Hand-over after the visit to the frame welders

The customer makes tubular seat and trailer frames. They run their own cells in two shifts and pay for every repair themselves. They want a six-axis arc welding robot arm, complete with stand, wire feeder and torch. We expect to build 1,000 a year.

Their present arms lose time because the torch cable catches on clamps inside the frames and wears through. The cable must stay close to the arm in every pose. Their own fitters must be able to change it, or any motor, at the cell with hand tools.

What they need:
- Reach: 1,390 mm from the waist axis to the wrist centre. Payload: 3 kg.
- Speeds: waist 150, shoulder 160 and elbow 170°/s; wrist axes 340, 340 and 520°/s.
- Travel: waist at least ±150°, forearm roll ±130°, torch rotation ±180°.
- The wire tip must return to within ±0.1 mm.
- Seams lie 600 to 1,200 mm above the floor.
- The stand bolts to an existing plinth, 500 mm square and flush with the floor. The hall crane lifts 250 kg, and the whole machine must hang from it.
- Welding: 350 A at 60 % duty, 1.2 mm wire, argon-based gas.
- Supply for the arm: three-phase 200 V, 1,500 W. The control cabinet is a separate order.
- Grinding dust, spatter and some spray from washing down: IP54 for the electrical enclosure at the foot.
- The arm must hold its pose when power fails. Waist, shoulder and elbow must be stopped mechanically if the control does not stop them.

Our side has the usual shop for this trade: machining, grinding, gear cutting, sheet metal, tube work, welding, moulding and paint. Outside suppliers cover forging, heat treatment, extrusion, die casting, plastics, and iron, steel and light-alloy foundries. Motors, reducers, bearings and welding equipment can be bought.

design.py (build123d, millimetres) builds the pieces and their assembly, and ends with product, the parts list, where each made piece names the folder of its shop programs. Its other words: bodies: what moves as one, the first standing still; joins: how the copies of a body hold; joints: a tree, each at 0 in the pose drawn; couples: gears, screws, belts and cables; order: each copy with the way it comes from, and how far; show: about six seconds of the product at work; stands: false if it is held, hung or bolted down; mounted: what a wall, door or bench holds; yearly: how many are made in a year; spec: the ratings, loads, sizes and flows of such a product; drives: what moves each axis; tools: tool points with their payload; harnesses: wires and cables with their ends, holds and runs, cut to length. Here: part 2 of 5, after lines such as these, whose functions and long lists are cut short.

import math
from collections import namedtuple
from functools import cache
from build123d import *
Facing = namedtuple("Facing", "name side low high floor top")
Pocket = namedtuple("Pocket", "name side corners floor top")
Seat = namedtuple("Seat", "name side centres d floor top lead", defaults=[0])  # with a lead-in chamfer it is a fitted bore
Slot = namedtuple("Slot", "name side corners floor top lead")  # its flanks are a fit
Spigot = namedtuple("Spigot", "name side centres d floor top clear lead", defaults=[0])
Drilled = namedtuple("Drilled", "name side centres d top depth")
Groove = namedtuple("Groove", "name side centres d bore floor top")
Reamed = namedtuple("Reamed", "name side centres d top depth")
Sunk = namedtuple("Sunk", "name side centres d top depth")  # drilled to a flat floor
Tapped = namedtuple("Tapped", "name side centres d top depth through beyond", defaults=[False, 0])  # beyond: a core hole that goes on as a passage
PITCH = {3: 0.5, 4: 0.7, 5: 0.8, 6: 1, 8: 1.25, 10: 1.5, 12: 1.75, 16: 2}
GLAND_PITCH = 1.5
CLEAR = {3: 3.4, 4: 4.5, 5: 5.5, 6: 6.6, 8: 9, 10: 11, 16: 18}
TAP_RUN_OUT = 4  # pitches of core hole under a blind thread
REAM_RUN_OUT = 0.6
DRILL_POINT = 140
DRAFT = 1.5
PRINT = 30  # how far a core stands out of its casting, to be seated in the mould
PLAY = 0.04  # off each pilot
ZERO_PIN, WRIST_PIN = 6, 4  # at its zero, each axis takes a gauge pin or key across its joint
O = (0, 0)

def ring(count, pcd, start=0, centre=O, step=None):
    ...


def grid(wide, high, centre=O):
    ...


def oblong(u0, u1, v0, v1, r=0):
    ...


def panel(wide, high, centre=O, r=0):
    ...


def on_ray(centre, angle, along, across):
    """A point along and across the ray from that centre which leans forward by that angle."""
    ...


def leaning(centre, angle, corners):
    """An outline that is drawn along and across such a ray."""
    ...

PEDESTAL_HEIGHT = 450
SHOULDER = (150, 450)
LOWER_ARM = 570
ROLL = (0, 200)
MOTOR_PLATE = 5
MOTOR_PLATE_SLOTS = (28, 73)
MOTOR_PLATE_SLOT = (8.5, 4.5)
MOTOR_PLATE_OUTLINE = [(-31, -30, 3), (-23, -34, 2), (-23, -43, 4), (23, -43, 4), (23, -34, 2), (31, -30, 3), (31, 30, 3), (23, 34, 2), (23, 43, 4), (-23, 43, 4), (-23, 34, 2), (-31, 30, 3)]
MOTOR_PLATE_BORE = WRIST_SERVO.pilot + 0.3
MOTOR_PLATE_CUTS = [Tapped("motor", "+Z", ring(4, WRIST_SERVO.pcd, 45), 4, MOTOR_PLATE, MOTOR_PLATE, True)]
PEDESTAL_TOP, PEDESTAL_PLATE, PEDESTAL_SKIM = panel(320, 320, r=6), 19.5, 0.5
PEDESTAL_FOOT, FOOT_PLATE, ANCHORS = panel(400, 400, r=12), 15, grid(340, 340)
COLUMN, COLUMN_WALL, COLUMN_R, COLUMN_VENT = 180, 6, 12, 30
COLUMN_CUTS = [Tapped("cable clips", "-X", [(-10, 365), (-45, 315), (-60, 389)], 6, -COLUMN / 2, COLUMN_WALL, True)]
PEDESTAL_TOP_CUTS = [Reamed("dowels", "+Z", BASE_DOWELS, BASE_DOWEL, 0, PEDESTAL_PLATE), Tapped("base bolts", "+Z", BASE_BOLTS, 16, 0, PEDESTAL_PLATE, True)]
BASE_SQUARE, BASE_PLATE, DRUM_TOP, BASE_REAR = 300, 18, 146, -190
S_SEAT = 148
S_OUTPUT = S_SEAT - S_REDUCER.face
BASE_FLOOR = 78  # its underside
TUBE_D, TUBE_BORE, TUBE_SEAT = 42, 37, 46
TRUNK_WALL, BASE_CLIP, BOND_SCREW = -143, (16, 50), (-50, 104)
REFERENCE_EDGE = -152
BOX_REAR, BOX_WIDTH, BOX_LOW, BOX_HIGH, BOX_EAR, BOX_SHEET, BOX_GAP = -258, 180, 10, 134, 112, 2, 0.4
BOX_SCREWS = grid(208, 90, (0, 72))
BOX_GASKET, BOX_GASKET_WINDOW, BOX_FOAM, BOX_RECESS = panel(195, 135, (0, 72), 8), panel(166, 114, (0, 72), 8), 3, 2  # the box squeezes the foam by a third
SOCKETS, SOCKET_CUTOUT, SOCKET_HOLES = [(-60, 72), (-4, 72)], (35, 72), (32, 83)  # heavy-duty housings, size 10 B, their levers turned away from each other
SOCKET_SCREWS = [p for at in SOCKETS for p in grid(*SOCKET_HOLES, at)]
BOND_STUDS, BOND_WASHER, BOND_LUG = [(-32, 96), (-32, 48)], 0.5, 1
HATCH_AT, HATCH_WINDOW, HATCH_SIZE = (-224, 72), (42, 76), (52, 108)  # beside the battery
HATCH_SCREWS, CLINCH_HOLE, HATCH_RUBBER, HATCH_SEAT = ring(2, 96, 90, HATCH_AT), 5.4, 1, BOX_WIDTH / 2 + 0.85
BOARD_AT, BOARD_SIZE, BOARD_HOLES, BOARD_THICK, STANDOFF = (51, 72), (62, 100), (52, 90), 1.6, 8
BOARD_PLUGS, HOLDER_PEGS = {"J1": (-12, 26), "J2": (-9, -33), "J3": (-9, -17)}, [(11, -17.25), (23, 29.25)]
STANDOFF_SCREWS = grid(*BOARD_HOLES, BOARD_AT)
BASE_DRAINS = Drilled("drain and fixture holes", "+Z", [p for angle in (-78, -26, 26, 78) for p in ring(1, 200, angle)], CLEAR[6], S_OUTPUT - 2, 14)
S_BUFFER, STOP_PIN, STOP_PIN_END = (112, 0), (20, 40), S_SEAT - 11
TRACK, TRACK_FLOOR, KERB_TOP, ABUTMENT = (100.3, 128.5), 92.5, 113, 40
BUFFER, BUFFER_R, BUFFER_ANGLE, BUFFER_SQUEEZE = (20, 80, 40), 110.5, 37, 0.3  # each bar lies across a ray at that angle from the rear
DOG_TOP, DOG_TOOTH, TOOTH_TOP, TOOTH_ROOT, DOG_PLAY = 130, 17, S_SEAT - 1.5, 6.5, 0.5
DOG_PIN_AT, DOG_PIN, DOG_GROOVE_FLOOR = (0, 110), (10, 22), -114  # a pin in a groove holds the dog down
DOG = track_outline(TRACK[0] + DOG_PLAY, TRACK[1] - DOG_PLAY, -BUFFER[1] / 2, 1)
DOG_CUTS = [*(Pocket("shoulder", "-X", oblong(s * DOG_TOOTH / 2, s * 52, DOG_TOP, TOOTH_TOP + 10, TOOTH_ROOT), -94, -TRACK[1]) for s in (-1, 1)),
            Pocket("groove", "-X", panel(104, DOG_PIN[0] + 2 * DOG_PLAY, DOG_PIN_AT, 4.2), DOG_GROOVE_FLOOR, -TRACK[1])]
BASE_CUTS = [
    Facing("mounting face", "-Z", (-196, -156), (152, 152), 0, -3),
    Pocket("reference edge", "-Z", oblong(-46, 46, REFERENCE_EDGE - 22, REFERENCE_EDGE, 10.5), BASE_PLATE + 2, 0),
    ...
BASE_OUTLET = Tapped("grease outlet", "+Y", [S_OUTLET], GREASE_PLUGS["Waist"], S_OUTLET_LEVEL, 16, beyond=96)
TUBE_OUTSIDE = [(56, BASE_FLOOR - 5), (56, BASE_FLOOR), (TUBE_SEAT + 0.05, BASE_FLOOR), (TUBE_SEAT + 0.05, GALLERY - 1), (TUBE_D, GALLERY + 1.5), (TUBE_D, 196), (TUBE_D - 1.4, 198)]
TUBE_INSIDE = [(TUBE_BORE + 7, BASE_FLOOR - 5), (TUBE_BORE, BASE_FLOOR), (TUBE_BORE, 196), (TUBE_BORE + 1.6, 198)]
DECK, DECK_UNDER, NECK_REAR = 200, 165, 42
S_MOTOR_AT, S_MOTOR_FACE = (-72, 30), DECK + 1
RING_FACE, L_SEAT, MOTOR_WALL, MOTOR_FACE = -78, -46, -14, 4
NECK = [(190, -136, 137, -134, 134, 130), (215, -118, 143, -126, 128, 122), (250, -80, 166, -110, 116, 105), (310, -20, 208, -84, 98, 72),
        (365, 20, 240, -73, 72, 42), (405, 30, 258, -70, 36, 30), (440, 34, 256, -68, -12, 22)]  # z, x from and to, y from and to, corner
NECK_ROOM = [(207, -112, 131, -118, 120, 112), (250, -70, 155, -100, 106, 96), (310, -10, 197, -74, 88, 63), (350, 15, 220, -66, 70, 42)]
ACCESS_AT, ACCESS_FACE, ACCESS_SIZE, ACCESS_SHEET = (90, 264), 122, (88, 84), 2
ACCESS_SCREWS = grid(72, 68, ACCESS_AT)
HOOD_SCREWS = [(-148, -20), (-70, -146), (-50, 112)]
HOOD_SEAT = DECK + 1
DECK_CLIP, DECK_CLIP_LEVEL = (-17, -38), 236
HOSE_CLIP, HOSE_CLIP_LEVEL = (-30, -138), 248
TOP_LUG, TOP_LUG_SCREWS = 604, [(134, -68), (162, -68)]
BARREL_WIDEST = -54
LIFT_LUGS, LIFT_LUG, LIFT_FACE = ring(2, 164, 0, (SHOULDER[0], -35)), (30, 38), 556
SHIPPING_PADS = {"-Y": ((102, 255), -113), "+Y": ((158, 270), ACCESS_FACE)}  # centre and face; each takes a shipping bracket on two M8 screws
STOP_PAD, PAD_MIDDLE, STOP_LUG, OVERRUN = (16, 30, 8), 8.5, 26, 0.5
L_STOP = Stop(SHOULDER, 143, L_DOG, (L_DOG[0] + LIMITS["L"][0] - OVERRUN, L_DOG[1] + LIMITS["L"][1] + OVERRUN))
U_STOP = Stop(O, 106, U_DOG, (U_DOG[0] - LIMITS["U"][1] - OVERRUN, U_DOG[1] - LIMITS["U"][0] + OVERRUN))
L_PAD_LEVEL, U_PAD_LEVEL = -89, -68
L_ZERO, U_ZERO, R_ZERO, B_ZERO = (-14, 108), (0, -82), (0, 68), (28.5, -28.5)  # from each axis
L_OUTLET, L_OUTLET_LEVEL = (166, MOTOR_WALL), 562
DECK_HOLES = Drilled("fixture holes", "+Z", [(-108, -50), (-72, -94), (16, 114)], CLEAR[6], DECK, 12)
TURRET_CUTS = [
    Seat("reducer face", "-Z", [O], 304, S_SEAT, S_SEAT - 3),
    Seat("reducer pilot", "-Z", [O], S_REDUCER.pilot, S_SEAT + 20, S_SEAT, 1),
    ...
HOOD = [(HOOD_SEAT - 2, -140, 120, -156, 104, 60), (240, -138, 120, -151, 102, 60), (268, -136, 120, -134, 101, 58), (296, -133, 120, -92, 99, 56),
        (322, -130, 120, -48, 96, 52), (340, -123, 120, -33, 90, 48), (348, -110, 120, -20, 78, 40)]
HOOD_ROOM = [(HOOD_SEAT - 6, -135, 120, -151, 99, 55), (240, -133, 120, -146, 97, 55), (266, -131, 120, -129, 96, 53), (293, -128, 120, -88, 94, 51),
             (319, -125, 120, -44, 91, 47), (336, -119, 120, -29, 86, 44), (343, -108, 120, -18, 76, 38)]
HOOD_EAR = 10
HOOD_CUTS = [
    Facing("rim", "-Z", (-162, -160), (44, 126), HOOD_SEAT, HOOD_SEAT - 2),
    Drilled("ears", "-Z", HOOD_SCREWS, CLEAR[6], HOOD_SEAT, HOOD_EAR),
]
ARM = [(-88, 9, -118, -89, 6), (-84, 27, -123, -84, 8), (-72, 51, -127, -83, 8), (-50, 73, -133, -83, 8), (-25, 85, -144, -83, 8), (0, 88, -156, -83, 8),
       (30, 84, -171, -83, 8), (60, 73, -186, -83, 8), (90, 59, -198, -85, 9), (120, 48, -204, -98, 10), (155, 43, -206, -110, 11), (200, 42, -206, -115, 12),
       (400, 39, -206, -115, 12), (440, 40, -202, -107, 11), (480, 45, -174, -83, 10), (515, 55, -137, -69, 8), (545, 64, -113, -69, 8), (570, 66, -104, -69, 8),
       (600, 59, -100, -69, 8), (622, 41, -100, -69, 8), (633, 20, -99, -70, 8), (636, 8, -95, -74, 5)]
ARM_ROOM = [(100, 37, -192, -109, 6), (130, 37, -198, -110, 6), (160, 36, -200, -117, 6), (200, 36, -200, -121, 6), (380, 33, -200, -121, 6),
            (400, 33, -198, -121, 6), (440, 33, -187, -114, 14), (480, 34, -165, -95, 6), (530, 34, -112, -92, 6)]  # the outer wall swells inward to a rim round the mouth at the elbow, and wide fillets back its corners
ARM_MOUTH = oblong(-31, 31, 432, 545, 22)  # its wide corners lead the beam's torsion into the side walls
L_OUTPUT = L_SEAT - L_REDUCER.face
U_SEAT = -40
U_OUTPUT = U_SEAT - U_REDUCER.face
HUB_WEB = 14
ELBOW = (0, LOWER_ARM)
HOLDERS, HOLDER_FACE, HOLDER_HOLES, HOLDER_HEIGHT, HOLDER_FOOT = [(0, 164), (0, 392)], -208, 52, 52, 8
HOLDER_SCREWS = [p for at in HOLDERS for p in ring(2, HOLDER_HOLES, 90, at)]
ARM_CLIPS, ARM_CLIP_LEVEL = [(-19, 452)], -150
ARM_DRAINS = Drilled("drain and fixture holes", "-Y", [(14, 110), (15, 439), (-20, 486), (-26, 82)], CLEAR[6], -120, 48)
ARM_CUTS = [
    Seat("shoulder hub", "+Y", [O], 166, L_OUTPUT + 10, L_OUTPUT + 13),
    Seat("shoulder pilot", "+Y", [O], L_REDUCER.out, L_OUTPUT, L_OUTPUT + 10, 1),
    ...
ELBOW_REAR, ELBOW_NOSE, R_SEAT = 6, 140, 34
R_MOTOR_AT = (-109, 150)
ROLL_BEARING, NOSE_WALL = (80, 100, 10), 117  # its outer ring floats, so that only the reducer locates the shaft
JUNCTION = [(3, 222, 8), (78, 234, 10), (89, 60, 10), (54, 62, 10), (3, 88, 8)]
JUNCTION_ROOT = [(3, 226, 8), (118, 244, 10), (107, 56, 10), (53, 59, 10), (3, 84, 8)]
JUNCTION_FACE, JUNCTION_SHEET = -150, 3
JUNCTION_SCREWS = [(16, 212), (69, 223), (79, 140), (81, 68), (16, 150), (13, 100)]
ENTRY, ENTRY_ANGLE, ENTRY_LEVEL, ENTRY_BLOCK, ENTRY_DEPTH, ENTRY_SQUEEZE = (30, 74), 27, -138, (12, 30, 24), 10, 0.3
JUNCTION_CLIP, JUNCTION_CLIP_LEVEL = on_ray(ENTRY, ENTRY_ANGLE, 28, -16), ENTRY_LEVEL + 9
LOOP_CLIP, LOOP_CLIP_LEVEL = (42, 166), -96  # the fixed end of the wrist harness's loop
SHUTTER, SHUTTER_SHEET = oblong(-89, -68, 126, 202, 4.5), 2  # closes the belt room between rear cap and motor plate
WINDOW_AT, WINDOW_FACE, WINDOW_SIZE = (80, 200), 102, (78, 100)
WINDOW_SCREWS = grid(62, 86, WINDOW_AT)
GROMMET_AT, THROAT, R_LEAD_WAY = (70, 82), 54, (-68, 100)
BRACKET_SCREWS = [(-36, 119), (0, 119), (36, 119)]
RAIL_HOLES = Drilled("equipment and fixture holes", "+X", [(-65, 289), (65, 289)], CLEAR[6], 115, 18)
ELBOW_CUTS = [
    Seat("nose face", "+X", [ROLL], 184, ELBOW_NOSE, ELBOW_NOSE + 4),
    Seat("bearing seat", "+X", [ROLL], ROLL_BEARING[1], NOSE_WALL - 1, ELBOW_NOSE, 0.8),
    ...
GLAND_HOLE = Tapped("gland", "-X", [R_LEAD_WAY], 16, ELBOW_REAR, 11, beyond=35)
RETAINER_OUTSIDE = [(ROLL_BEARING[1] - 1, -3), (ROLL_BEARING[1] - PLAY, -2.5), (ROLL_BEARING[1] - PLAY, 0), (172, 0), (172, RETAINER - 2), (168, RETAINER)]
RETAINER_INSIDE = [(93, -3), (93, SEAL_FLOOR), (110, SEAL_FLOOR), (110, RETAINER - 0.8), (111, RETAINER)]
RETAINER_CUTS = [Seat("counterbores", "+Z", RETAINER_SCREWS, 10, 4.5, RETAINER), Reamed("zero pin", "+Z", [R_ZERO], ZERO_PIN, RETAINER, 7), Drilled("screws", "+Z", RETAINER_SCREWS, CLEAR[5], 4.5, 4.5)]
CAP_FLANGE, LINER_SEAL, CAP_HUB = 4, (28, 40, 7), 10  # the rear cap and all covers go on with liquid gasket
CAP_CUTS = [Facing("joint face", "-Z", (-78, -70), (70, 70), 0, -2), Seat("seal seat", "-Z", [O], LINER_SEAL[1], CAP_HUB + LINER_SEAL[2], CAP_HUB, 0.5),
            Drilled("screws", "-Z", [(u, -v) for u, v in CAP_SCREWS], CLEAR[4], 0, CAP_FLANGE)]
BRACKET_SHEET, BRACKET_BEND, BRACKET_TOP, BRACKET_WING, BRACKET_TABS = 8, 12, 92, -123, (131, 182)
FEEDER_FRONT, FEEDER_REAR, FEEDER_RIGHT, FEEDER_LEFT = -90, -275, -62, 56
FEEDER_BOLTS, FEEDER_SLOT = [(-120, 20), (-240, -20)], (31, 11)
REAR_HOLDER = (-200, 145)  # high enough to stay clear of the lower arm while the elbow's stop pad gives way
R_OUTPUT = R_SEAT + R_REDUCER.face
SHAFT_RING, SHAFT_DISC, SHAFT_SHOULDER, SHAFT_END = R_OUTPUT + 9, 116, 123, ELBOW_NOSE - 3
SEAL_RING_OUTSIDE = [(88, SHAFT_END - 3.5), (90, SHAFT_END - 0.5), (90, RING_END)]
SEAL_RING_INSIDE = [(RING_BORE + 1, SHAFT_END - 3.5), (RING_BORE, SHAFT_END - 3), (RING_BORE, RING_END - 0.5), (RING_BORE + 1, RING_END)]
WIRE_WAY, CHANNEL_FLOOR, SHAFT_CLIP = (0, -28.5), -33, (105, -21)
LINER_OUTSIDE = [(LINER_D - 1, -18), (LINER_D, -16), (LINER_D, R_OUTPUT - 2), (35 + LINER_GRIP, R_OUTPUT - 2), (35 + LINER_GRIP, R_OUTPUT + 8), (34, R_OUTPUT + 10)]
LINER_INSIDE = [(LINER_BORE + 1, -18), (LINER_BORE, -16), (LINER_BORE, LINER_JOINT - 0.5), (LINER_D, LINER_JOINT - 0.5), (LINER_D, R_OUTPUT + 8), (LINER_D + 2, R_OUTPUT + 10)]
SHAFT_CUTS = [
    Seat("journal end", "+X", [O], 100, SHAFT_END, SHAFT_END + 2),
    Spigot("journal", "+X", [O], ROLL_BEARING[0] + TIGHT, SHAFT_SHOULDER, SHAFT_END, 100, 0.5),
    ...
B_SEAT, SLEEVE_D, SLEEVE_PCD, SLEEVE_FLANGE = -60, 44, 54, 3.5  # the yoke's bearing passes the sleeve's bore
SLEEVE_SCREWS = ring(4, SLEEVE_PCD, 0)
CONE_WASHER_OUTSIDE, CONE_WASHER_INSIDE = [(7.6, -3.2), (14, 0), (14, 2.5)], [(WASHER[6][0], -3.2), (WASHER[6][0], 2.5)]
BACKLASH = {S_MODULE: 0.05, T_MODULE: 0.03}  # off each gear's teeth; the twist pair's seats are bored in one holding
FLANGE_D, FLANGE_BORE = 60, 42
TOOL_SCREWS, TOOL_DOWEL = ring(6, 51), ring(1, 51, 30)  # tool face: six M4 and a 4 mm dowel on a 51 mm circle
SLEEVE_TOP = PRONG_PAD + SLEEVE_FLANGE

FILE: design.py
SLEEVE_CUTS = [Drilled("screws", "+Z", SLEEVE_SCREWS, CLEAR[3], SLEEVE_TOP, SLEEVE_FLANGE)]
TAIL_CAP, TAIL_CAP_PLATE, TAIL_CAP_SPIGOT = panel(37, 37, r=4), 4, 9
TAIL_CAP_CUTS = [Spigot("spigot", "-Z", [O], 28 - PLAY, 0, -TAIL_CAP_SPIGOT, 54, 0.4), Seat("screw room", "-Z", [O], 23, -1, -TAIL_CAP_SPIGOT), Drilled("screws", "-Z", grid(28, 28), CLEAR[3], 0, TAIL_CAP_PLATE)]

# Torch, measured along the twist axis from the flange's face
MOUNT_SCREWS = ring(6, 86, 10)
# No screw bears on the laminate or runs in it: the flange's six press on a steel clamp ring, and the mount's six draw a steel nut ring up in a groove.
# All twelve are tightened to 2 N m, 2.5 kN each, which puts 12 MPa at most on the laminate
CLAMP_RING, NUT_RING, RING_SHEET, ADAPTER_WEB, NUT_RING_SEAT, MOUNT_SPIGOT = (40, 62), (77, 94), 5, 5, 6, 76
ADAPTER_OUTSIDE = [(99, -2), (100, -1.5), (100, 11.5), (99, 12)]
ADAPTER_INSIDE = [(FLANGE_D + 1, -2), (FLANGE_D + 0.1, -1.5), (FLANGE_D + 0.1, 0), (38, 0), (38, ADAPTER_WEB), (CLAMP_RING[1] + 1, ADAPTER_WEB), (CLAMP_RING[1] + 1, 10), (MOUNT_SPIGOT, 10), (MOUNT_SPIGOT, 11.5), (MOUNT_SPIGOT + 1, 12)]
ADAPTER_CUTS = [Groove("nut ring", "-Z", [O], NUT_RING[1] + 0.6, NUT_RING[0] - 0.6, NUT_RING_SEAT, -2), Drilled("flange screws", "-Z", TOOL_SCREWS, CLEAR[4], 0, ADAPTER_WEB), Drilled("dowel", "-Z", TOOL_DOWEL, 4.1, 0, ADAPTER_WEB),
                Drilled("mount screws", "-Z", MOUNT_SCREWS, CLEAR[4], NUT_RING_SEAT, 6), Pocket("zero slot", "-Z", panel(9, WRIST_PIN, (-52.8, 0), 1.6), 12.5, -2)]
CLAMP_RING_CUTS = [Drilled("flange screws", "+Z", TOOL_SCREWS, CLEAR[4], RING_SHEET, RING_SHEET)]
NUT_RING_CUTS = [Tapped("mount screws", "+Z", MOUNT_SCREWS, 4, RING_SHEET, RING_SHEET, True)]
MOUNT_OUTSIDE = [(MOUNT_SPIGOT - 1, 10), (MOUNT_SPIGOT - 0.1, 10.5), (MOUNT_SPIGOT - 0.1, 12), (98, 12), (98, 24), (84, 50), (69, 50), (69, 53), (72, 53), (72, 61), (70, 62)]
MOUNT_INSIDE, MOUNT_THREAD, MOUNT_SEAT = [(70, 10), (70, 17), (60, 24), (60, 62)], (72, 1.5, 53, 62), 26
SCALLOPS = [[((u * x - v * y) / math.hypot(x, y), (u * y + v * x) / math.hypot(x, y), r) for u, v, r in oblong(38.5, 56, -4.5, 4.5, 4.2)] for x, y in MOUNT_SCREWS]
MOUNT_KEY = 6  # the sensor's tongue stands in this slot
MOUNT_CUTS = [*(Pocket("scallop", "+Z", corners, MOUNT_SEAT, 50) for corners in SCALLOPS), Pocket("key slot", "+Z", panel(14, MOUNT_KEY, (33, 0), 2.6), 59, 62),
              Drilled("screws", "+Z", MOUNT_SCREWS, CLEAR[4], MOUNT_SEAT, 14)]
HOSE_END, HOSE_THREAD, SENSOR_THREAD, SENSOR_SOCKET = 30, (16, 1.5, 46, 56), (84, 1.5, 80, 90), (-21.5, 0, 58)
HOSE_NUT, HOSE_FERRULE = 19, 20.5  # both ends of the torch hose are alike, and at 21.9 over the corners they pass the liners
NECK_D, NECK_WALL, NECK_START, NECK_STRAIGHT, NECK_R, NECK_ANGLE, NECK_END, NECK_TAP = 16, 3, 141, 170, 50, 30, 30, 17
JACKET_D, JACKET_BORE, JACKET_START, JACKET_SHORT, SLEEVING = 20, 18, 175, 3, 0.8  # the jacket stops short of live metal at both ends
# Neck coupling: a union nut in the insulating body draws the neck's cone into the power pin, where a tongue clocks it and an O-ring seals it
BODY_START, BODY_THREAD, NUT_D, NUT_END = 143, (32, 1.5, 144, 158), 40, 170
CONE, CONNECTOR_END, NECK_KEY, NECK_KEY_FLOOR, NECK_O_RING = [(18, 150), (23, 157)], 164, 4, 12, 146
NECK_LEAD, NECK_LEAD_ANGLE = 2, 18  # the O-ring's lead-in, to ISO 3601-2, with both its edges rounded
NECK_NOSE = [(NECK_D - 2 * NECK_LEAD * math.tan(math.radians(NECK_LEAD_ANGLE)), NECK_START, 0.3), (NECK_D, NECK_START + NECK_LEAD, 1), (NECK_D, NECK_START + NECK_LEAD + 1)]
BODY_OUTSIDE = [(50, BODY_START), (52, BODY_START + 1), (52, 178), (25, 195)]
BODY_INSIDE = [(NUT_D + 1, BODY_START), (NUT_D + 0.1, BODY_START + 0.5), (NUT_D + 0.1, NUT_END), (JACKET_D + 0.2, NUT_END), (JACKET_D + 0.2, 194.5), (JACKET_D + 1, 195)]
BODY_CUTS, BODY_SPIN = [Sunk("spanner hole", "+Y", [(0, 152)], 5, 26, 3.5)], 26
NUT_OUTSIDE = [(NUT_D - 1, BODY_THREAD[2]), (NUT_D, BODY_THREAD[2] + 0.5), (NUT_D, NUT_END - 1), (NUT_D - 2, NUT_END)]
NUT_INSIDE = [(32, BODY_THREAD[2]), (32, BODY_THREAD[3]), (30.5, BODY_THREAD[3]), (30.5, CONNECTOR_END), (21, CONNECTOR_END), (21, NUT_END)]
CONNECTOR_OUTSIDE = [*CONE, (23, 158), (29, 158), (29, CONNECTOR_END - 0.5), (28, CONNECTOR_END)]
CONNECTOR_INSIDE = [(NECK_D + 0.1, CONE[0][1]), (NECK_D + 0.1, CONNECTOR_END - 0.5), (NECK_D + 1, CONNECTOR_END)]
CONNECTOR_CUTS = [Pocket("key slot", "+X", panel(NECK_KEY, 11, (0, 161), 1.6), NECK_KEY_FLOOR, 14.5)]

# Front end, measured from the neck's end. The collar is pressed on the jacket, which is ground tube. A plain ceramic bush, which has end play on the tip holder's stem
# and slides in the collar, parts the two, so that the jacket may end 2 mm long or short
GUARD, COLLAR_SEAT = (14.1, JACKET_BORE - 0.1, 12.5), JACKET_D - 0.05
COLLAR_OUTSIDE = [(23, -13), (26, -10), (26, 0), (20.4, 0), (20.4, 2), (22, 2), (22, 7.3), (20.6, 8)]
COLLAR_INSIDE, NOZZLE_THREAD = [(JACKET_D + 0.6, -13), (COLLAR_SEAT, -12), (COLLAR_SEAT, -JACKET_SHORT), (JACKET_BORE + 0.1, -JACKET_SHORT), (JACKET_BORE + 0.1, 8)], (22, 1, 2, 8)
HOLDER_OUTSIDE = [(10, -15), (12, -14), (12, -3), (9.6, -3), (9.6, 0), (14, 0), (14, 13), (16, 13), (16, 18.5), (11, 18.5), (11, 31)]  # its shoulder bears on the neck's copper
HOLDER_INSIDE = [(6.5, -15), (6.5, 17.5), (3.7, 18), (3.7, 19.5), (5, 19.75), (5, 21.5), (6, 21.5), (6, 31)]  # its throat centres the liner
TIP_HOLDER_CUTS = [*(Pocket("spanner flat", "+Z", panel(26, 10, (0, 12.5 * s), 4.2), 12.5, 18.5) for s in (-1, 1)), Drilled("gas holes", "+X", [(0, 15.8)], 2.5, 8, 16)]
TIP_OUTSIDE = [(5, 23), (6, 23.5), (6, 29), (4.6, 29), (4.6, 31), (8, 31), (8, 41), (5, 48)]  # M6 x 25 contact tip for 1.2 mm wire
TIP_INSIDE, TIP_CUTS = [(4, 23), (1.4, 24.3), (1.4, 48)], [Pocket("spanner flat", "+Z", panel(18, 10, (0, 8.5 * s), 4.2), 36, 45) for s in (-1, 1)]
WIRE_LINER, LINER_END = (3.5, 1.6), 23.25  # one length from its nipple at the feeder to the tip's funnel, with the gas round it; drawn from the hose's end on
NOZZLE_OUTSIDE, NOZZLE_INSIDE = [(24, 0), (25, 0.5), (25, 31), (17, 47)], [(22, 0), (22, 9), (21, 9), (21, 31), (14, 47)]

# Wiring: diameters of the bundles and conduits
TRUNK_D, ELBOW_BUNDLE_D, WRIST_BUNDLE_D, CONDUIT_D, HOSE_D, CABINET_CABLE_D, TORCH_CABLE_D, EARTH_LEAD_D = 18, 14, 9, 31, 37.5, 22, 18, 5
ROLL_LEAD_D, CLIP_BAND = 8, 2


# Features

def way(side):
    return Vector(*(float(side[0] + "1") * (axis == side[1]) for axis in "XYZ"))


def point(side, centre, level):
    place = list(centre[:2])
    place.insert("XYZ".index(side[-1]), level)
    return Vector(*place)


def on(side, centre, level, spin=0):
    """The place of something that stands on that face."""
    return Plane(point(side, centre, level), (0, 1, 0) if side[1] == "X" else (1, 0, 0), way(side)).location * Rot(0, 0, spin)


def bends(corners):
    """For each corner (u, v, radius): where its arc starts, its middle, where it ends, and its radius, negative in a right turn."""
    points, arcs = [complex(*c[:2]) for c in corners], []
    for k, p in enumerate(points):
        a, b = p - points[k - 1], points[(k + 1) % len(points)] - p
        a, b, r = a / abs(a), b / abs(b), sum(corners[k][2:])
        angle = math.atan2((b / a).imag, (b / a).real)
        reach = r * abs(math.tan(angle / 2))
        middle = p + (b - a) / abs(b - a) * r * (1 / math.cos(angle / 2) - 1) if r else p
        arcs.append((*((q.real, q.imag) for q in (p - a * reach, middle, p + b * reach)), math.copysign(r, angle)))
    return arcs


def inset(corners, by):
    points, moved = [complex(*c[:2]) for c in corners], []
    hand = math.copysign(1, sum((points[k - 1].conjugate() * p).imag for k, p in enumerate(points)))
    for k, p in enumerate(points):
        a, b = p - points[k - 1], points[(k + 1) % len(points)] - p
        a, b, r = a / abs(a), b / abs(b), sum(corners[k][2:])
        q = p + 1j * hand * by * (a + b) / (1 + (b / a).real)
        moved.append((q.real, q.imag, r and max(r - by * hand * math.copysign(1, (b / a).imag), 0)))
    return moved


def wrap(a, ra, b, rb):
    """The corners of a band drawn taut round two circles."""
    line, lean = math.atan2(b[1] - a[1], b[0] - a[0]), math.acos((ra - rb) / math.dist(a, b))
    corners = []
    for centre, r, start, sweep in ((a, ra, line + lean, 2 * (math.pi - lean)), (b, rb, line - lean, 2 * lean)):
        corners += [(*p, r) for p in ring(2, 2 * r / math.cos(sweep / 4), math.degrees(start + sweep / 4), centre, math.degrees(sweep / 2))]
    return corners


def contour(corners, place):
    arcs, edges = bends(corners), []
    for (start, middle, end, r), following in zip(arcs, arcs[1:] + arcs[:1]):
        if r:
            edges.append(Edge.make_three_point_arc(place(start), place(middle), place(end)))
        if math.dist(end, following[0]) > 1e-6:
            edges.append(Edge.make_line(place(end), place(following[0])))
    return Wire(edges)


def pad(axis, corners, start, end, draft=0, edge=0, foot=0, mode=Mode.ADD):
    """Extrudes an outline from one level to another; edge rounds the far rim, foot the near one."""
    run = point(axis, O, end - start)
    faces = (Face(contour(corners[::hand], lambda p: point(axis, p, start))) for hand in (1, -1))
    face = next(face for face in faces if face.normal_at().dot(run) > 0)
    place = Plane(point(axis, O, start), z_dir=run).location
    solid = place * Solid.extrude_taper(place.inverse() * face, (0, 0, run.length), draft) if draft else Solid.extrude(face, run)
    for radius, k in ((edge, -1), (foot, 0)):
        if radius:
            solid = solid.fillet(radius, solid.faces().sort_by(Axis((0, 0, 0), run))[k].edges())
    add(solid, mode=mode)


def drafted(axis, corners, parting, low, high, edge=0, mode=Mode.ADD):
    """A cast block that is widest on its parting."""
    for end in (low, high):
        if end != parting:
            pad(axis, corners, parting, end, DRAFT, edge, mode=mode)


def turn(axis, centre, outside, inside=None, mode=Mode.ADD):
    """Revolves a profile of (diameter, level, corner radius) about an axis through that centre."""
    inside = inside or [(0, outside[0][1]), (0, outside[-1][1])]
    wire = contour([(d / 2, *rest) for d, *rest in outside + inside[::-1]], lambda p: point(axis, (centre[0], centre[1] - p[0]), p[1]))
    revolve(Face(wire), Axis(point(axis, centre, 0), way("+" + axis)), mode=mode)


def rod(axis, centre, d, start, end, mode=Mode.ADD):
    turn(axis, centre, [(d, start), (d, end)], mode=mode)


def boss(axis, centres, d, start, end, mode=Mode.ADD):
    """Cast bosses, d across at their end, with draft."""
    flare, side = abs(end - start) * math.tan(math.radians(DRAFT)), ("+" if end > start else "-") + axis
    add([Solid.make_cone(d / 2 + flare, d / 2, abs(end - start), Plane(on(side, at, start))) for at in centres], mode=mode)


def holes(centres, d, start, end, axis="Z"):
    add([Solid.make_cylinder(d / 2, end - start, Plane(on("+" + axis, at, start))) for at in centres], mode=Mode.SUBTRACT)


def strip(line, thick, radius):
    """The section of a sheet bent along that middle line, with that inside radius."""
    points, sides = [complex(*p) for p in line], {1: [], -1: []}
    ways = [(b - a) / abs(b - a) for a, b in zip(points, points[1:])]
    for p, a, b in zip(points, ways[:1] + ways, ways + ways[-1:]):
        for hand, side in sides.items():
            q = p + 0.5j * hand * thick * (a + b) / (1 + (b / a).real)
            side.append((q.real, q.imag, 0 if a == b else radius if hand * (b / a).imag > 0 else radius + thick))
    return sides[-1] + sides[1][::-1]


def even(rows, count):
    """Rows at even steps, on curves that pass through the given ones and never overshoot them."""
    steps = [math.hypot(b[0] - a[0], max(abs(v - u) for u, v in zip(a[1:5], b[1:5]))) for a, b in zip(rows, rows[1:])]
    rates = [[(v - u) / h for u, v in zip(a, b)] for a, b, h in zip(rows, rows[1:], steps)]
    slopes = [rates[0], *([2 * p * q / (p + q) if p * q > 0 else 0 for p, q in zip(a, b)] for a, b in zip(rates, rates[1:])), rates[-1]]
    for i in range(count):
        s, k = i * sum(steps) / (count - 1), 0
        while k < len(steps) - 1 and s > steps[k]:
            s, k = s - steps[k], k + 1
        t, h = s / steps[k], steps[k]
        yield [(1 + 2 * t) * (1 - t) ** 2 * a + t * (1 - t) ** 2 * h * p + t * t * (3 - 2 * t) * b + t * t * (t - 1) * h * q for a, b, p, q in zip(rows[k], rows[k + 1], slopes[k], slopes[k + 1])]


def flow(rows, count=16, parting=None, mode=Mode.ADD):
    """Lofts along z through rounded oblongs (z, x from, x to, y from, y to, corner); their flats fall away from the parting, x = 0 or y = 0."""
    wires, slope = [], math.tan(math.radians(DRAFT))
    for z, x0, x1, y0, y1, r in even(rows, count):
        corners = oblong(x0, x1, y0, y1, r)
        if parting == "X":
            corners = oblong(x0, x1, y0 + x1 * slope, y1 - x1 * slope, r)
            corners = [corners[0], (0, y0), *corners[1:3], (0, y1), corners[3]]
        if parting == "Y":
            ridge = min(0, y1 - r - 1)
            corners[1:3] = [(x1 - (ridge - y0) * slope, y0, r), (x1, ridge), (x1 - (y1 - ridge) * slope, y1, r)]
        wires.append(contour(corners, lambda p: Vector(*p, z)))
    add(Solid.make_loft(wires), mode=mode)


def pitch_of(cut):
    return GLAND_PITCH if cut is GLAND_HOLE else PITCH[cut.d]


def core_hole(cut):
    """Diameter and depth of the hole that is drilled for a thread."""
    return round(cut.d - pitch_of(cut), 1), cut.depth + (cut.beyond or TAP_RUN_OUT * pitch_of(cut))


def cutter(cut):
    """What a round machined feature takes away: (diameter, depth) from its mouth on."""
    d = cut.d
    if isinstance(cut, Seat):
        deep = abs(cut.top - cut.floor)
        return [(0, 0), *([(d + 2 * cut.lead, 0)] if cut.lead else []), (d, cut.lead), (d, deep), (0, deep)]
    if isinstance(cut, Spigot):
        deep = abs(cut.top - cut.floor)
        return [(cut.clear, 0), (d - 2 * cut.lead, 0), (d, cut.lead), (d, deep), (cut.clear, deep)]
    if isinstance(cut, Groove):
        deep = abs(cut.top - cut.floor)
        return [(cut.bore, 0), (d, 0), (d, deep), (cut.bore, deep)]
    if isinstance(cut, Tapped) and not cut.through:
        core, deep = core_hole(cut)
        return [(0, 0), (d, 0), (d, cut.depth), (core, cut.depth), (core, deep), (0, deep + core / 2 / math.tan(math.radians(DRILL_POINT / 2)))]
    if isinstance(cut, Reamed):
        return [(0, 0), (d, 0), (d, cut.depth), (d - 0.2, cut.depth), (d - 0.2, cut.depth + REAM_RUN_OUT), (0, cut.depth + REAM_RUN_OUT)]
    return [(0, 0), (d, 0), (d, cut.depth), (0, cut.depth)]


def machine(cuts):
    """Cuts the faces, seats, spigots and holes of that list."""
    for cut in cuts:
        if isinstance(cut, Facing):
            pad(cut.side[1], oblong(cut.low[0], cut.high[0], cut.low[1], cut.high[1]), cut.floor, 2 * cut.top - cut.floor, mode=Mode.SUBTRACT)
        elif isinstance(cut, Pocket):
            pad(cut.side[1], cut.corners, cut.floor, cut.top, mode=Mode.SUBTRACT)
        elif isinstance(cut, Slot):
            pad(cut.side[1], cut.corners, cut.floor, cut.top, mode=Mode.SUBTRACT)
            pad(cut.side[1], inset(cut.corners, -cut.lead), cut.top, cut.top + math.copysign(2 * cut.lead, cut.floor - cut.top), 45, mode=Mode.SUBTRACT)
        else:
            tool = Solid.revolve(Face(Wire.make_polygon([(d / 2, 0, -deep) for d, deep in cutter(cut)])), 360, Axis.Z)
            add([on(cut.side, at, cut.top, 17) * tool for at in cut.centres], mode=Mode.SUBTRACT)


def casting(skin, room, cuts):
    """The patternmaker's fillets in the inside corners are left out"""
    with BuildPart() as piece:
        add(skin)
        add(room, mode=Mode.SUBTRACT)
        machine(cuts)
    return piece.part


def turned(outside, inside=None, cuts=()):
    with BuildPart() as piece:
        turn("Z", O, outside, inside)
        machine(cuts)
    return piece.part


def plate(corners, thick, screws, d):
    with BuildPart() as piece:
        pad("Z", corners, 0, thick)
        holes(screws, d, 0, thick)
    return piece.part


def teeth(module, count, start, end, mode=Mode.ADD):
    """A spur gear with 20 degree involute teeth, one of them on +x."""
    pitch, pressure = module * count / 2, math.radians(20)
    base, root, tip = pitch * math.cos(pressure), pitch - 1.25 * module, pitch + module

    def flank(r, tooth, hand):
        roll = math.acos(min(base / r, 1))
        angle = 2 * math.pi * tooth / count + hand * ((math.pi * module / 2 - BACKLASH[module]) / 2 / pitch + math.tan(pressure) - pressure - math.tan(roll) + roll)
        return Vector(r * math.cos(angle), r * math.sin(angle), start)

    edges, low = [], max(base, root)
    for k in range(count):
        for hand in (-1, 1):
            edges.append(Edge.make_three_point_arc(*(flank(r, k, hand) for r in (low, pitch, tip))))
            edges += [Edge.make_line(flank(root, k, hand), flank(low, k, hand))] if low > root else []
        edges += [Edge.make_line(flank(tip, k, -1), flank(tip, k, 1)), Edge.make_line(flank(root, k, 1), flank(root, k + 1, -1))]
    extrude(Face(Wire(edges)), end - start, dir=(0, 0, 1), mode=mode)


# Pedestal and base

def make_pedestal_foot():
    with BuildPart() as piece:
        pad("Z", PEDESTAL_FOOT, 0, FOOT_PLATE)
        holes(ANCHORS, CLEAR[16], 0, FOOT_PLATE)
        holes([O], COLUMN_VENT, 0, FOOT_PLATE)
    return piece.part

def make_pedestal_column():
    with BuildPart() as piece:
        with BuildSketch():
            RectangleRounded(COLUMN, COLUMN, COLUMN_R)
            RectangleRounded(COLUMN - 2 * COLUMN_WALL, COLUMN - 2 * COLUMN_WALL, COLUMN_R - COLUMN_WALL, mode=Mode.SUBTRACT)
        extrude(amount=PEDESTAL_HEIGHT - PEDESTAL_PLATE - FOOT_PLATE)
        machine(COLUMN_CUTS)
    return piece.part


def make_pedestal_top():
    with BuildPart() as piece:
        pad("Z", PEDESTAL_TOP, -PEDESTAL_PLATE, 0)
        holes([O], COLUMN_VENT, -PEDESTAL_PLATE, 0)
        machine(PEDESTAL_TOP_CUTS)
    return piece.part


@cache
def base_skin():
    with BuildPart() as skin:
        pad("Z", panel(BASE_SQUARE, BASE_SQUARE, r=8), -3, BASE_PLATE + 1, DRAFT, edge=2)
        turn("Z", O, [(294, BASE_PLATE - 1), (280, BASE_PLATE + 2, 6), (273, DRUM_TOP + 3)])
        pad("Z", oblong(BASE_REAR - 5, -60, -96, 96, 8), -3, 138, DRAFT, edge=4)  # cable trunk
        pad("Z", oblong(BASE_REAR - 5, BASE_REAR + 24, -117, 117, 8), -3, 144, DRAFT, edge=3)  # flange for the connector box
        pad("X", oblong(-12, 12, 126, DRUM_TOP + 3, 4), 130, 147, edge=2)  # zero mark
        pad("Z", oblong(-32, 32, REFERENCE_EDGE - 2.5, -140, 2), -3, BASE_PLATE + 0.5, DRAFT)
    return skin.part


def track_kerb():
    """The inner wall of the waist stop's track, from one abutment to the other"""
    with BuildPart() as kerb:
        d = 2 * TRACK[0]
        turn("Z", O, [(d + 6, S_OUTPUT - 4), (d + 4, KERB_TOP)], [(d - 30, S_OUTPUT - 4), (d - 24, KERB_TOP)])
        pad("Z", [O, *(on_ray(O, 270 + s * (BUFFER_ANGLE + 34), 400, 0) for s in (-1, 1))], S_OUTPUT - 5, KERB_TOP + 1, mode=Mode.INTERSECT)
    return kerb.part


@cache
def base_room():
    """The reducer's well, the cable room under its floor, and the way to the box"""
    with BuildPart() as room:
        turn("Z", O, [(252, S_OUTPUT - 2, 8), (256, DRUM_TOP + 5)])
        boss("Z", [O], 146, S_OUTPUT - 4, S_OUTPUT + 7, Mode.SUBTRACT)
        add(track_kerb(), mode=Mode.SUBTRACT)
        for s in (-1, 1):
            near, far = s * (BUFFER[1] / 2 - 4), s * (BUFFER[1] / 2 + ABUTMENT)
            abutment = [(98, near, 3), (135, near, 3), (135, far, 3), (68, far, 3)]
            pad("Z", leaning(O, 270 + s * BUFFER_ANGLE, abutment), S_OUTPUT - 4, STOP_PIN_END - 3, DRAFT, mode=Mode.SUBTRACT)
            pad("Z", leaning(O, 270 + s * BUFFER_ANGLE, [(86, near - s * 4, 3), (104, near - s * 4, 3), (72, far - s * 3, 3), (60, far - s * 18, 3)]), S_OUTPUT - 4, KERB_TOP, DRAFT, mode=Mode.SUBTRACT)
        turn("Z", O, [(258, -5), (253, BASE_FLOOR + 2, 8)])
        boss("Z", [O], 116, BASE_FLOOR + 4, BASE_FLOOR - 3, Mode.SUBTRACT)
        pad("Y", oblong(-10, 10, BASE_FLOOR + 0.5, S_OUTPUT + 1, 3), 40, 134, mode=Mode.SUBTRACT)  # rib round the grease outlet
        rod("Z", O, TUBE_SEAT - 6, BASE_FLOOR - 5, S_OUTPUT + 9)
        pad("X", oblong(-82, 82, 14, 128, 10), BASE_REAR - 7, TRUNK_WALL + 2, edge=5)
        pad("X", oblong(-78, -2, 16, 70, 12), -150, -90)
        boss("X", [BASE_CLIP, BOND_SCREW, DOG_PIN_AT], 18, TRUNK_WALL + 4, TRUNK_WALL - 2, Mode.SUBTRACT)
    return room.part


def make_base():
    return casting(base_skin(), base_room(), [BASE_DRAINS, *BASE_CUTS, BASE_OUTLET])


def make_waist_stop_dog():
    with BuildPart() as piece:
        pad("Z", DOG, TRACK_FLOOR, TOOTH_TOP)
        machine(DOG_CUTS)
    return piece.part


def make_cable_tube():
    return turned(TUBE_OUTSIDE, TUBE_INSIDE)


@cache
def make_connector_box():
    t, side = BOX_SHEET, (BOX_WIDTH - BOX_SHEET) / 2
    back, front = BOX_REAR + t / 2, BASE_REAR - t / 2
    with BuildPart() as piece:
        pad("Z", strip([(front, -BOX_EAR), (front, -side), (back, -side), (back, side), (front, side), (front, BOX_EAR)], t, t), BOX_LOW + 2 * t, BOX_HIGH - 2 * t)
        pad("Y", strip([(BASE_REAR, BOX_LOW + t / 2), (back, BOX_LOW + t / 2), (back, BOX_HIGH - t / 2), (BASE_REAR, BOX_HIGH - t / 2)], t, t), 2 * t - BOX_WIDTH / 2, BOX_WIDTH / 2 - 2 * t)
        for s in (-1, 1):  # laps that close the corners
            pad("Y", oblong(BOX_REAR + 3 * t, BASE_REAR - 3 * t, BOX_LOW + t + BOX_GAP, BOX_HIGH - t - BOX_GAP), s * BOX_WIDTH / 2, s * (BOX_WIDTH / 2 - t))
        for z in (BOX_LOW, BOX_HIGH - t):
            pad("Z", oblong(BOX_REAR + 3 * t, BASE_REAR, -BOX_WIDTH / 2, BOX_WIDTH / 2), z, z + t)
        for at in SOCKETS:
            pad("X", panel(*SOCKET_CUTOUT, at, 2), BOX_REAR, BOX_REAR + t, mode=Mode.SUBTRACT)
        holes(SOCKET_SCREWS, CLEAR[4], BOX_REAR, BOX_REAR + t, "X")
        holes(STANDOFF_SCREWS, CLEAR[3], BOX_REAR, BOX_REAR + t, "X")
        holes(BOND_STUDS, 4, BOX_REAR, BOX_REAR + t, "X")
        pad("Y", panel(*HATCH_WINDOW, HATCH_AT, 5), BOX_WIDTH / 2 - t, BOX_WIDTH / 2, mode=Mode.SUBTRACT)
        holes(HATCH_SCREWS, CLINCH_HOLE, BOX_WIDTH / 2 - t, BOX_WIDTH / 2, "Y")
        holes(BOX_SCREWS, CLEAR[5], BASE_REAR - t, BASE_REAR, "X")
    return piece.part


def make_box_gasket():
    with BuildPart() as piece:
        pad("Z", BOX_GASKET, 0, BOX_FOAM)
        pad("Z", BOX_GASKET_WINDOW, 0, BOX_FOAM, mode=Mode.SUBTRACT)
    return piece.part


def make_hatch_gasket():
    with BuildPart() as piece:
        add(plate(panel(*HATCH_SIZE, HATCH_AT, 5), HATCH_RUBBER, HATCH_SCREWS, CLEAR[4]))
        pad("Z", panel(*HATCH_WINDOW, HATCH_AT, 5), 0, HATCH_RUBBER, mode=Mode.SUBTRACT)
    return piece.part


def make_battery_hatch():
    return plate(panel(*HATCH_SIZE, HATCH_AT, 5), BOX_SHEET, HATCH_SCREWS, CLEAR[4])


def encoder_nets(axis):
    """Three twisted pairs and the screen's drain wire."""
    return ["+5V", "GND", "VBAT", "GND", f"{axis}_DP", f"{axis}_DN", "FG"]


def make_battery_board():
    with BuildPart() as piece:
        add(plate(panel(*BOARD_SIZE), BOARD_THICK, grid(*BOARD_HOLES), 3.2))
        holes(HOLDER_PEGS, 2.6, 0, BOARD_THICK)
    return piece.part


# Turret

def stop_lugs(stop, level, root, parting, back):
    """The lugs behind both pads, each on a plinth that reaches in to the radius root and back to that level."""
    wide, long, thick = STOP_PAD
    top = level + PAD_MIDDLE
    flare = (parting - top) * math.tan(math.radians(DRAFT))
    for angle, hand in zip(stop.hits, (-1, 1)):
        lug = oblong(stop.r - long / 2, stop.r + long / 2, hand * thick, hand * (thick + STOP_LUG), 2.5)
        plinth = oblong(root, stop.r + long / 2 + 2, hand * (thick - 1.5), hand * (thick + STOP_LUG + 3), 4)
        drafted("Y", leaning(stop.centre, angle, inset(plinth, -flare)), parting, top, back, 0.8)
        pad("Y", leaning(stop.centre, angle, lug), top, level - wide / 2, DRAFT, edge=1.5)


def stop_dog(stop, centre):
    near, far = stop.r - STOP_PAD[1] / 2, stop.r + STOP_PAD[1] / 2 + 3
    return [(*on_ray(centre, stop.dog[k], along, 0), 2.5) for k, along in ((0, near), (1, near), (1, far), (0, far))]


@cache
def turret_skin():
    with BuildPart() as skin:
        flow(NECK, parting="Y")
        turn("Z", O, [(296.5, S_SEAT - 3), (298, DECK_UNDER + 3, 3), (283, DECK_UNDER + 5, 3), (281, DECK - 3, 3), (240, DECK + 6)])
        pad("Z", [(-160, -160), (NECK_REAR + 4, -160), (NECK_REAR, 0), (NECK_REAR + 4, 160), (-160, 160)], DECK, 460, mode=Mode.SUBTRACT)
        turn("Y", SHOULDER, [(244.5, RING_FACE, 3), (246, BARREL_WIDEST), (245.6, -47, 20), (224, -22, 40), (186, MOTOR_FACE + 3)])
        turn("Y", SHOULDER, [(176, MOTOR_FACE + 3), (182, 110)], mode=Mode.SUBTRACT)  # cradle round the motor
        pad("Z", [(-163, -161, 66), (15, -161, 8), (15, 151, 8), (-163, 151, 80)], DECK_UNDER, DECK, DRAFT, edge=3)  # deck under the hood
        pad("Z", panel(102, 102, S_MOTOR_AT, 20), DECK - 1, DECK + 3, DRAFT)
        boss("Z", HOOD_SCREWS, 18, DECK - 4, DECK + 3)
        boss("Z", [DECK_CLIP], 15, DECK - 1, DECK_CLIP_LEVEL)
        boss("Z", [HOSE_CLIP], 22, DECK - 1, HOSE_CLIP_LEVEL)
        pad("Y", [(112, 555, 3), (122, 575, 8), (124, TOP_LUG + 2.5, 4), (172, TOP_LUG + 2.5, 4), (174, 575, 8), (186, 555, 3)], BARREL_WIDEST, RING_FACE + 1, DRAFT, edge=2)
        for x, y in LIFT_LUGS:
            pad("Y", oblong(x - LIFT_LUG[0] / 2 - 1, x + LIFT_LUG[0] / 2 + 1, 480, LIFT_FACE + 3, 4), y - LIFT_LUG[1] / 2, y + LIFT_LUG[1] / 2, DRAFT, edge=2)
        for at, face in SHIPPING_PADS.values():
            pad("Y", panel(58, 40, at, 8), 0, face + math.copysign(2, face), DRAFT, edge=3)
        pad("Y", panel(ACCESS_SIZE[0] + 7, ACCESS_SIZE[1] + 10, ACCESS_AT, 12), 0, ACCESS_FACE + 3, DRAFT)
        pad("Y", oblong(L_OUTLET[0] - 9, L_OUTLET[0] + 9, 530, L_OUTLET_LEVEL + 2.5, 3), -40, L_OUTLET[1] + 9, DRAFT, edge=1.5)
        stop_lugs(L_STOP, L_PAD_LEVEL, 112, BARREL_WIDEST, -46)
    return skin.part


@cache
def turret_neck_room():
    """The hollow neck with its two windows"""
    with BuildPart() as room:
        flow(NECK_ROOM, 10, "Y")
        pad("Z", [(-160, -160), (NECK_REAR + 14, -160), (NECK_REAR + 10, 0), (NECK_REAR + 14, 160), (-160, 160)], 180, 460, mode=Mode.SUBTRACT)
        boss("Y", [SHOULDER], 212, -100, 100, Mode.SUBTRACT)
        pad("Y", panel(60, 56, ACCESS_AT, 12), 40, ACCESS_FACE + PRINT, DRAFT)
        drafted("Y", oblong(100, 165 + PRINT, 204, 246, 9), 0, -8, 36, 7)
    return room.part


@cache
def turret_room():
    """With the cored seats of both reducers"""
    with BuildPart() as room:
        turn("Z", O, [(262, S_SEAT - 5), (260, DECK - 12, 6)], [(200, S_SEAT - 5), (202, DECK - 12, 6)])
        pad("Z", panel(104, 104, S_MOTOR_AT, 14), DECK, 176, DRAFT, mode=Mode.SUBTRACT)
        boss("Z", [S_MOTOR_AT], 61, DECK, 140, Mode.SUBTRACT)
        boss("Z", [S_BUFFER], 44, DECK, 140, Mode.SUBTRACT)
        turn("Z", O, [(155, S_SEAT - 5), (154, 164), (123, 164), (122, 181), (37, 181), (36, DECK + 5)])
        turn("Y", SHOULDER, [(188.5, RING_FACE - PRINT), (190, RING_FACE), (188.5, L_SEAT - 3), (155, L_SEAT - 3), (153, MOTOR_WALL - 3), (105, MOTOR_WALL - 3), (102, MOTOR_FACE + PRINT)])
        add(turret_neck_room())
    return room.part


def make_turret():
    return casting(turret_skin(), turret_room(), [DECK_HOLES, *TURRET_CUTS])


def make_access_plate():
    return plate(panel(*ACCESS_SIZE, ACCESS_AT, 8), ACCESS_SHEET, ACCESS_SCREWS, CLEAR[5])


@cache
def hood_skin():
    with BuildPart() as skin:
        flow(HOOD)
        pad("Z", [(-53, -170), (130, -170), (130, 120), (NECK_REAR - 4, 120), (NECK_REAR - 4, -83, 1), (-53, -83, 15)], 360, DECK - 5, 1.1, mode=Mode.SUBTRACT)
        boss("Z", HOOD_SCREWS, 17, 360, HOOD_SEAT + HOOD_EAR, Mode.SUBTRACT)
        boss("Z", HOOD_SCREWS, 24, HOOD_SEAT - 2, HOOD_SEAT + HOOD_EAR)
    return skin.part


@cache
def hood_room():
    with BuildPart() as room:
        flow(HOOD_ROOM)
        pad("Z", [(-56, -170), (130, -170), (130, 120), (NECK_REAR, 120), (NECK_REAR, -80), (-56, -80, 17)], DECK - 8, 360, mode=Mode.SUBTRACT)
        holes(HOOD_SCREWS, 32, DECK - 8, 360)
        pad("Y", oblong(-32, 16, DECK - 22, 284, 16), -90, -76)  # arch for the harness
        pad("Z", oblong(14, 60, 46, 66, 9), 330, 352)  # notch for the shoulder motor's leads
    return room.part


def make_turret_hood():
    return casting(hood_skin(), hood_room(), HOOD_CUTS)


# Lower arm

@cache
def arm_skin():
    with BuildPart() as skin:
        flow([(z, -half, half, *rest) for z, half, *rest in ARM], 56, "X")
        boss("Y", [O], 154, -95, L_OUTPUT + 14)
        boss("Y", [ELBOW], 114, -80, U_OUTPUT + 12)
        for at in HOLDERS:
            pad("Y", panel(48, 68, at, 6), -202, HOLDER_FACE - 4)
        for (_, z), ridge, s in [(O, L_OUTPUT + 13, 1), (ELBOW, U_OUTPUT + 11, 1), *((at, HOLDER_FACE - 3, -1) for at in HOLDERS)]:  # draft on the machining stock
            pad("Z", [(-80, ridge - 1.5 * s), (0, ridge), (80, ridge - 1.5 * s), (80, ridge + 2 * s), (-80, ridge + 2 * s)], z - 80, z + 80, mode=Mode.SUBTRACT)
        pad("Y", stop_dog(L_STOP, O), -122, L_PAD_LEVEL + STOP_PAD[0] / 2, edge=2)
        pad("Y", stop_dog(U_STOP, ELBOW), -110, U_PAD_LEVEL + STOP_PAD[0] / 2, edge=2)
    return skin.part


@cache
def arm_room():
    with BuildPart() as room:
        flow([(z, -half, half, *rest) for z, half, *rest in ARM_ROOM], 24)
        pad("Y", wrap(O, 74, (0, 97), 31), -215, L_OUTPUT - HUB_WEB - 7, edge=6)  # scoop at the shoulder
        turn("Y", O, [(127, L_OUTPUT - HUB_WEB - 9), (125, L_OUTPUT - HUB_WEB - 3, 2)])  # recess round its screws
        pad("Y", ARM_MOUTH, -215, -119, edge=4)  # mouth at the elbow
        turn("Y", ELBOW, [(108, -150), (105, U_OUTPUT - HUB_WEB - 2, 4)])
        boss("Y", ARM_CLIPS, 17, -90, ARM_CLIP_LEVEL - 2, Mode.SUBTRACT)
        for z, top in ((L_STOP.r, -136), (LOWER_ARM - U_STOP.r, -118)):  # ribs behind the stop dogs
            pad("X", oblong(top, -80, z - 6, z + 6, 4), -45, 45, mode=Mode.SUBTRACT)
        boss("Y", HOLDER_SCREWS, 17, -204, HOLDER_FACE + 20, Mode.SUBTRACT)
    return room.part


def make_lower_arm():
    return casting(arm_skin(), arm_room(), [ARM_DRAINS, *ARM_CUTS])


# Elbow

@cache
def elbow_skin():
    with BuildPart() as skin:
        turn("X", ROLL, [(136, ELBOW_REAR - 3), (138, 20, 8), (176, 33, 14), (200, 54, 16), (200, 94, 20), (186, 114, 10), (186, 130.5, 3), (177, 132.5), (176, ELBOW_NOSE + 5)])
        pad("Z", [(ELBOW_NOSE + 1.6, -92), (ELBOW_NOSE + 4, 0), (ELBOW_NOSE + 1.6, 92), (150, 92), (150, -92)], 100, 300, mode=Mode.SUBTRACT)  # draft on the machining stock
        pad("Y", JUNCTION, JUNCTION_FACE + 8, JUNCTION_FACE - 3, DRAFT)
        add(Solid.make_loft([contour(corners, lambda p: point("Y", p, y)) for corners, y in ((JUNCTION, JUNCTION_FACE + 8), (JUNCTION_ROOT, -44))], True))
        drafted("Y", [(2, 9, 10), (71, 9, 20), (113, 61, 30), (127, 150, 10), (2, 150, 10)], 0, -THROAT, THROAT, 8)  # throat
        turn("Y", O, [(162.5, -58, 3), (166, 0), (165.5, MOTOR_FACE + 3, 4)])
        turn("Y", O, [(148, MOTOR_FACE + 3), (151, THROAT + 2)], mode=Mode.SUBTRACT)  # room for the motor
        drafted("Y", oblong(96, 116, 234, 300.5, 6), 0, -74, 74, 3)  # rail for extra equipment
        for corners in (oblong(59.5, 86.5, 213.5, 240.5, 6.5), oblong(68, 94, 53.5, 80, 6.5)):  # screw bosses
            pad("Y", corners, -48, JUNCTION_FACE - 3, DRAFT)
        pad("Y", oblong(35, 53, 240, 277, 8), -30, -72, DRAFT, edge=6)
        boss("Y", [U_ZERO], 13, 0, -58)
        stop_lugs(U_STOP, U_PAD_LEVEL, 68, 0, 0)
        pad("Y", panel(WINDOW_SIZE[0] + 4, WINDOW_SIZE[1] + 4, WINDOW_AT, 10), 70, WINDOW_FACE + 3, DRAFT)
    return skin.part


@cache
def ring_chamber():
    """The ring chamber in which the wrist's harness rolls round the roll shaft, with its window and the cored seats at both ends"""
    with BuildPart() as room:
        turn("X", ROLL, [(82, 20), (84, 62), (111, 62, 3), (112, 41, 14), (166, 41, 10), (186, 58, 10), (187.5, 92, 14), (172, NOSE_WALL, 6), (95, NOSE_WALL),
                         (92, ELBOW_NOSE + PRINT)], [(0, 20), (0, ELBOW_NOSE + PRINT + 20)])
        pad("Y", panel(63, 74, WINDOW_AT, 6), 70, WINDOW_FACE + PRINT, DRAFT)
    return room.part


@cache
def throat_room():
    """The way from the junction room to the elbow motor"""
    with BuildPart() as room:
        drafted("Y", [(38, 98, 6), (91, 98, 7), (89, 68, 7), (60, 67, 7), (38, 80, 6)], -48, -70, THROAT - 6)
        boss("Y", [GROMMET_AT], 14.5, THROAT - 8, THROAT + PRINT)
    return room.part


@cache
def junction_room():
    """With its way to the ring chamber"""
    with BuildPart() as room:
        outline = [(30, 217, 6), (73, 217, 6), (*on_ray(ENTRY, ENTRY_ANGLE, 20, 47), 9), (*on_ray(ENTRY, ENTRY_ANGLE, 20, -10), 6)]
        drafted("Y", outline, JUNCTION_FACE - 3, JUNCTION_FACE - 2 * PRINT, -50)
        rod("X", ROLL, 199, 0, 100, Mode.SUBTRACT)
        pad("Y", oblong(44, 68, 170, 215, 8), -120, -60, DRAFT)
        boss("Y", [JUNCTION_CLIP], 15, -48, JUNCTION_CLIP_LEVEL - 2, Mode.SUBTRACT)
        boss("Y", [LOOP_CLIP], 12, -85, LOOP_CLIP_LEVEL - 2, Mode.SUBTRACT)
        boss("Y", JUNCTION_SCREWS[2:3], 9, -70, JUNCTION_FACE - 3, Mode.SUBTRACT)
    return room.part


@cache
def elbow_room():
    """With the belt room and the cored seats of both reducers"""
    with BuildPart() as room:
        boss("X", [ROLL], 107, ELBOW_REAR - 5, R_SEAT - 3)
        pad("X", wrap(ROLL, 29.5, R_MOTOR_AT, 21.5), ELBOW_REAR - 5, 25, DRAFT, edge=2)
        turn("Y", O, [(144, -62), (143, U_SEAT - 3), (119, U_SEAT - 3), (117.5, MOTOR_WALL - 3), (75, MOTOR_WALL - 3), (73.5, MOTOR_FACE + 5)])
        add([ring_chamber(), throat_room(), junction_room()])
    return room.part


def make_elbow_housing():
    return casting(elbow_skin(), elbow_room(), [RAIL_HOLES, *ELBOW_CUTS, GLAND_HOLE])


def junction_outline():
    return [(max(x, ELBOW_REAR), z, r) for x, z, r in JUNCTION]


def make_junction_cover():
    return plate(junction_outline(), JUNCTION_SHEET, JUNCTION_SCREWS, CLEAR[4])


def make_belt_shutter():
    with BuildPart() as piece:
        pad("Z", SHUTTER, 0, SHUTTER_SHEET)
    return piece.part


def make_window_cover():
    return plate(panel(*WINDOW_SIZE, WINDOW_AT, 8), JUNCTION_SHEET, WINDOW_SCREWS, CLEAR[4])


def make_bearing_retainer():
    return turned(RETAINER_OUTSIDE, RETAINER_INSIDE, RETAINER_CUTS)


@cache
def rear_cap_skin():
    with BuildPart() as skin:
        pad("Z", [(68, -68, 67), (68, 68, 67), (-76, 68, 10), (-76, -4, 20), (-50, -68, 67)], -2, CAP_FLANGE, DRAFT, edge=1)
        turn("Z", O, [(112, CAP_FLANGE - 1), (62, 20, 6)])
    return skin.part


@cache
def rear_cap_room():
    with BuildPart() as room:
        turn("Z", O, [(106, -3), (104, 0, 2), (66, 12.8, 2), (50, CAP_HUB, 2), (36, CAP_HUB), (35, 22)])
    return room.part


def make_rear_cap():
    return casting(rear_cap_skin(), rear_cap_room(), CAP_CUTS)


def make_motor_plate():
    with BuildPart() as piece:
        pad("Z", MOTOR_PLATE_OUTLINE, 0, MOTOR_PLATE)
        with BuildSketch():
            Circle(MOTOR_PLATE_BORE / 2)
            with Locations(grid(*MOTOR_PLATE_SLOTS)):
                SlotOverall(*MOTOR_PLATE_SLOT)
        extrude(amount=MOTOR_PLATE, mode=Mode.SUBTRACT)
        machine(MOTOR_PLATE_CUTS)
    return piece.part


def bracket_deck(front, wing):
    """The bracket's flat outline, with its front tab and its side wing drawn out so far."""
    near, far = REAR_HOLDER[0] + 37, REAR_HOLDER[0] - 37
    return [(front, -52), (front, 52), (FEEDER_REAR, 52, 8), (FEEDER_REAR, -52, 8), (far, -52, 6), (far, wing), (near, wing), (near, -52, 6)]

def make_feeder_bracket():
    t = BRACKET_SHEET
    middle = BRACKET_TOP - t / 2
    with BuildPart() as piece:
        pad("Z", bracket_deck(ELBOW_REAR - t - BRACKET_BEND, BRACKET_WING + t + BRACKET_BEND), BRACKET_TOP - t, BRACKET_TOP)
        pad("Y", strip([(-20, middle), (ELBOW_REAR - t / 2, middle), (ELBOW_REAR - t / 2, BRACKET_TABS[0])], t, BRACKET_BEND), -52, 52)
        pad("X", strip([(-100, middle), (BRACKET_WING + t / 2, middle), (BRACKET_WING + t / 2, BRACKET_TABS[1])], t, BRACKET_BEND), REAR_HOLDER[0] - 37, REAR_HOLDER[0] + 37)
        holes(BRACKET_SCREWS, CLEAR[8], ELBOW_REAR - t, ELBOW_REAR, "X")
        holes(ring(2, HOLDER_HOLES, 0, REAR_HOLDER), CLEAR[8], BRACKET_WING, BRACKET_WING + t, "Y")
        with BuildSketch(Plane.XY.offset(BRACKET_TOP)):
            with Locations(FEEDER_BOLTS):
                SlotOverall(*FEEDER_SLOT)
        extrude(amount=-t, mode=Mode.SUBTRACT)
    return piece.part


@cache
def roll_shaft_skin():
    with BuildPart() as skin:
        turn("X", O, [(49.8, R_OUTPUT - 5), (50, R_OUTPUT - 2), (89, R_OUTPUT - 2), (92, SHAFT_SHOULDER + 2), (84.8, SHAFT_SHOULDER + 2), (84, SHAFT_END + 2)])
    return skin.part


@cache
def roll_shaft_room():
    """Leaves the bridge with a web on one side, and on the other a saddle, which guides the harness from its clip into the loop"""
    with BuildPart() as room:
        flank = [(36, 12, 10), (27, 24, 2), (27, 60, 5)]
        drafted("X", [(-60, -23.5, 5), (36, -23.5, 5), *flank, *((-y, z, r) for y, z, r in flank[::-1]), (-36, -12, 2), (-60, -12, 5)], 100, R_OUTPUT + 10, SHAFT_DISC, 3)
        pad("Z", [(R_OUTPUT + 10, -50), (SHAFT_DISC - 4, -50), (SHAFT_DISC - 4, -8, 3), (SHAFT_DISC + 2, -8), (SHAFT_DISC + 2, 8), (R_OUTPUT + 10, 8, 4)], CHANNEL_FLOOR, -18)  # wire channel
        turn("X", O, [(30, R_OUTPUT - PRINT), (32, 100), (43, 100), (41, SHAFT_END + 4)])
        pad("X", oblong(-9, 9, -34.5, 0, 6), SHAFT_DISC - 5, SHAFT_END + 4, DRAFT)
    return room.part


def make_roll_shaft():
    return casting(roll_shaft_skin(), roll_shaft_room(), SHAFT_CUTS)


def make_seal_ring():
    return turned(SEAL_RING_OUTSIDE, SEAL_RING_INSIDE)


def make_cable_liner():
    return turned(LINER_OUTSIDE, LINER_INSIDE)


def make_fork_washer():
    return turned(CONE_WASHER_OUTSIDE, CONE_WASHER_INSIDE)
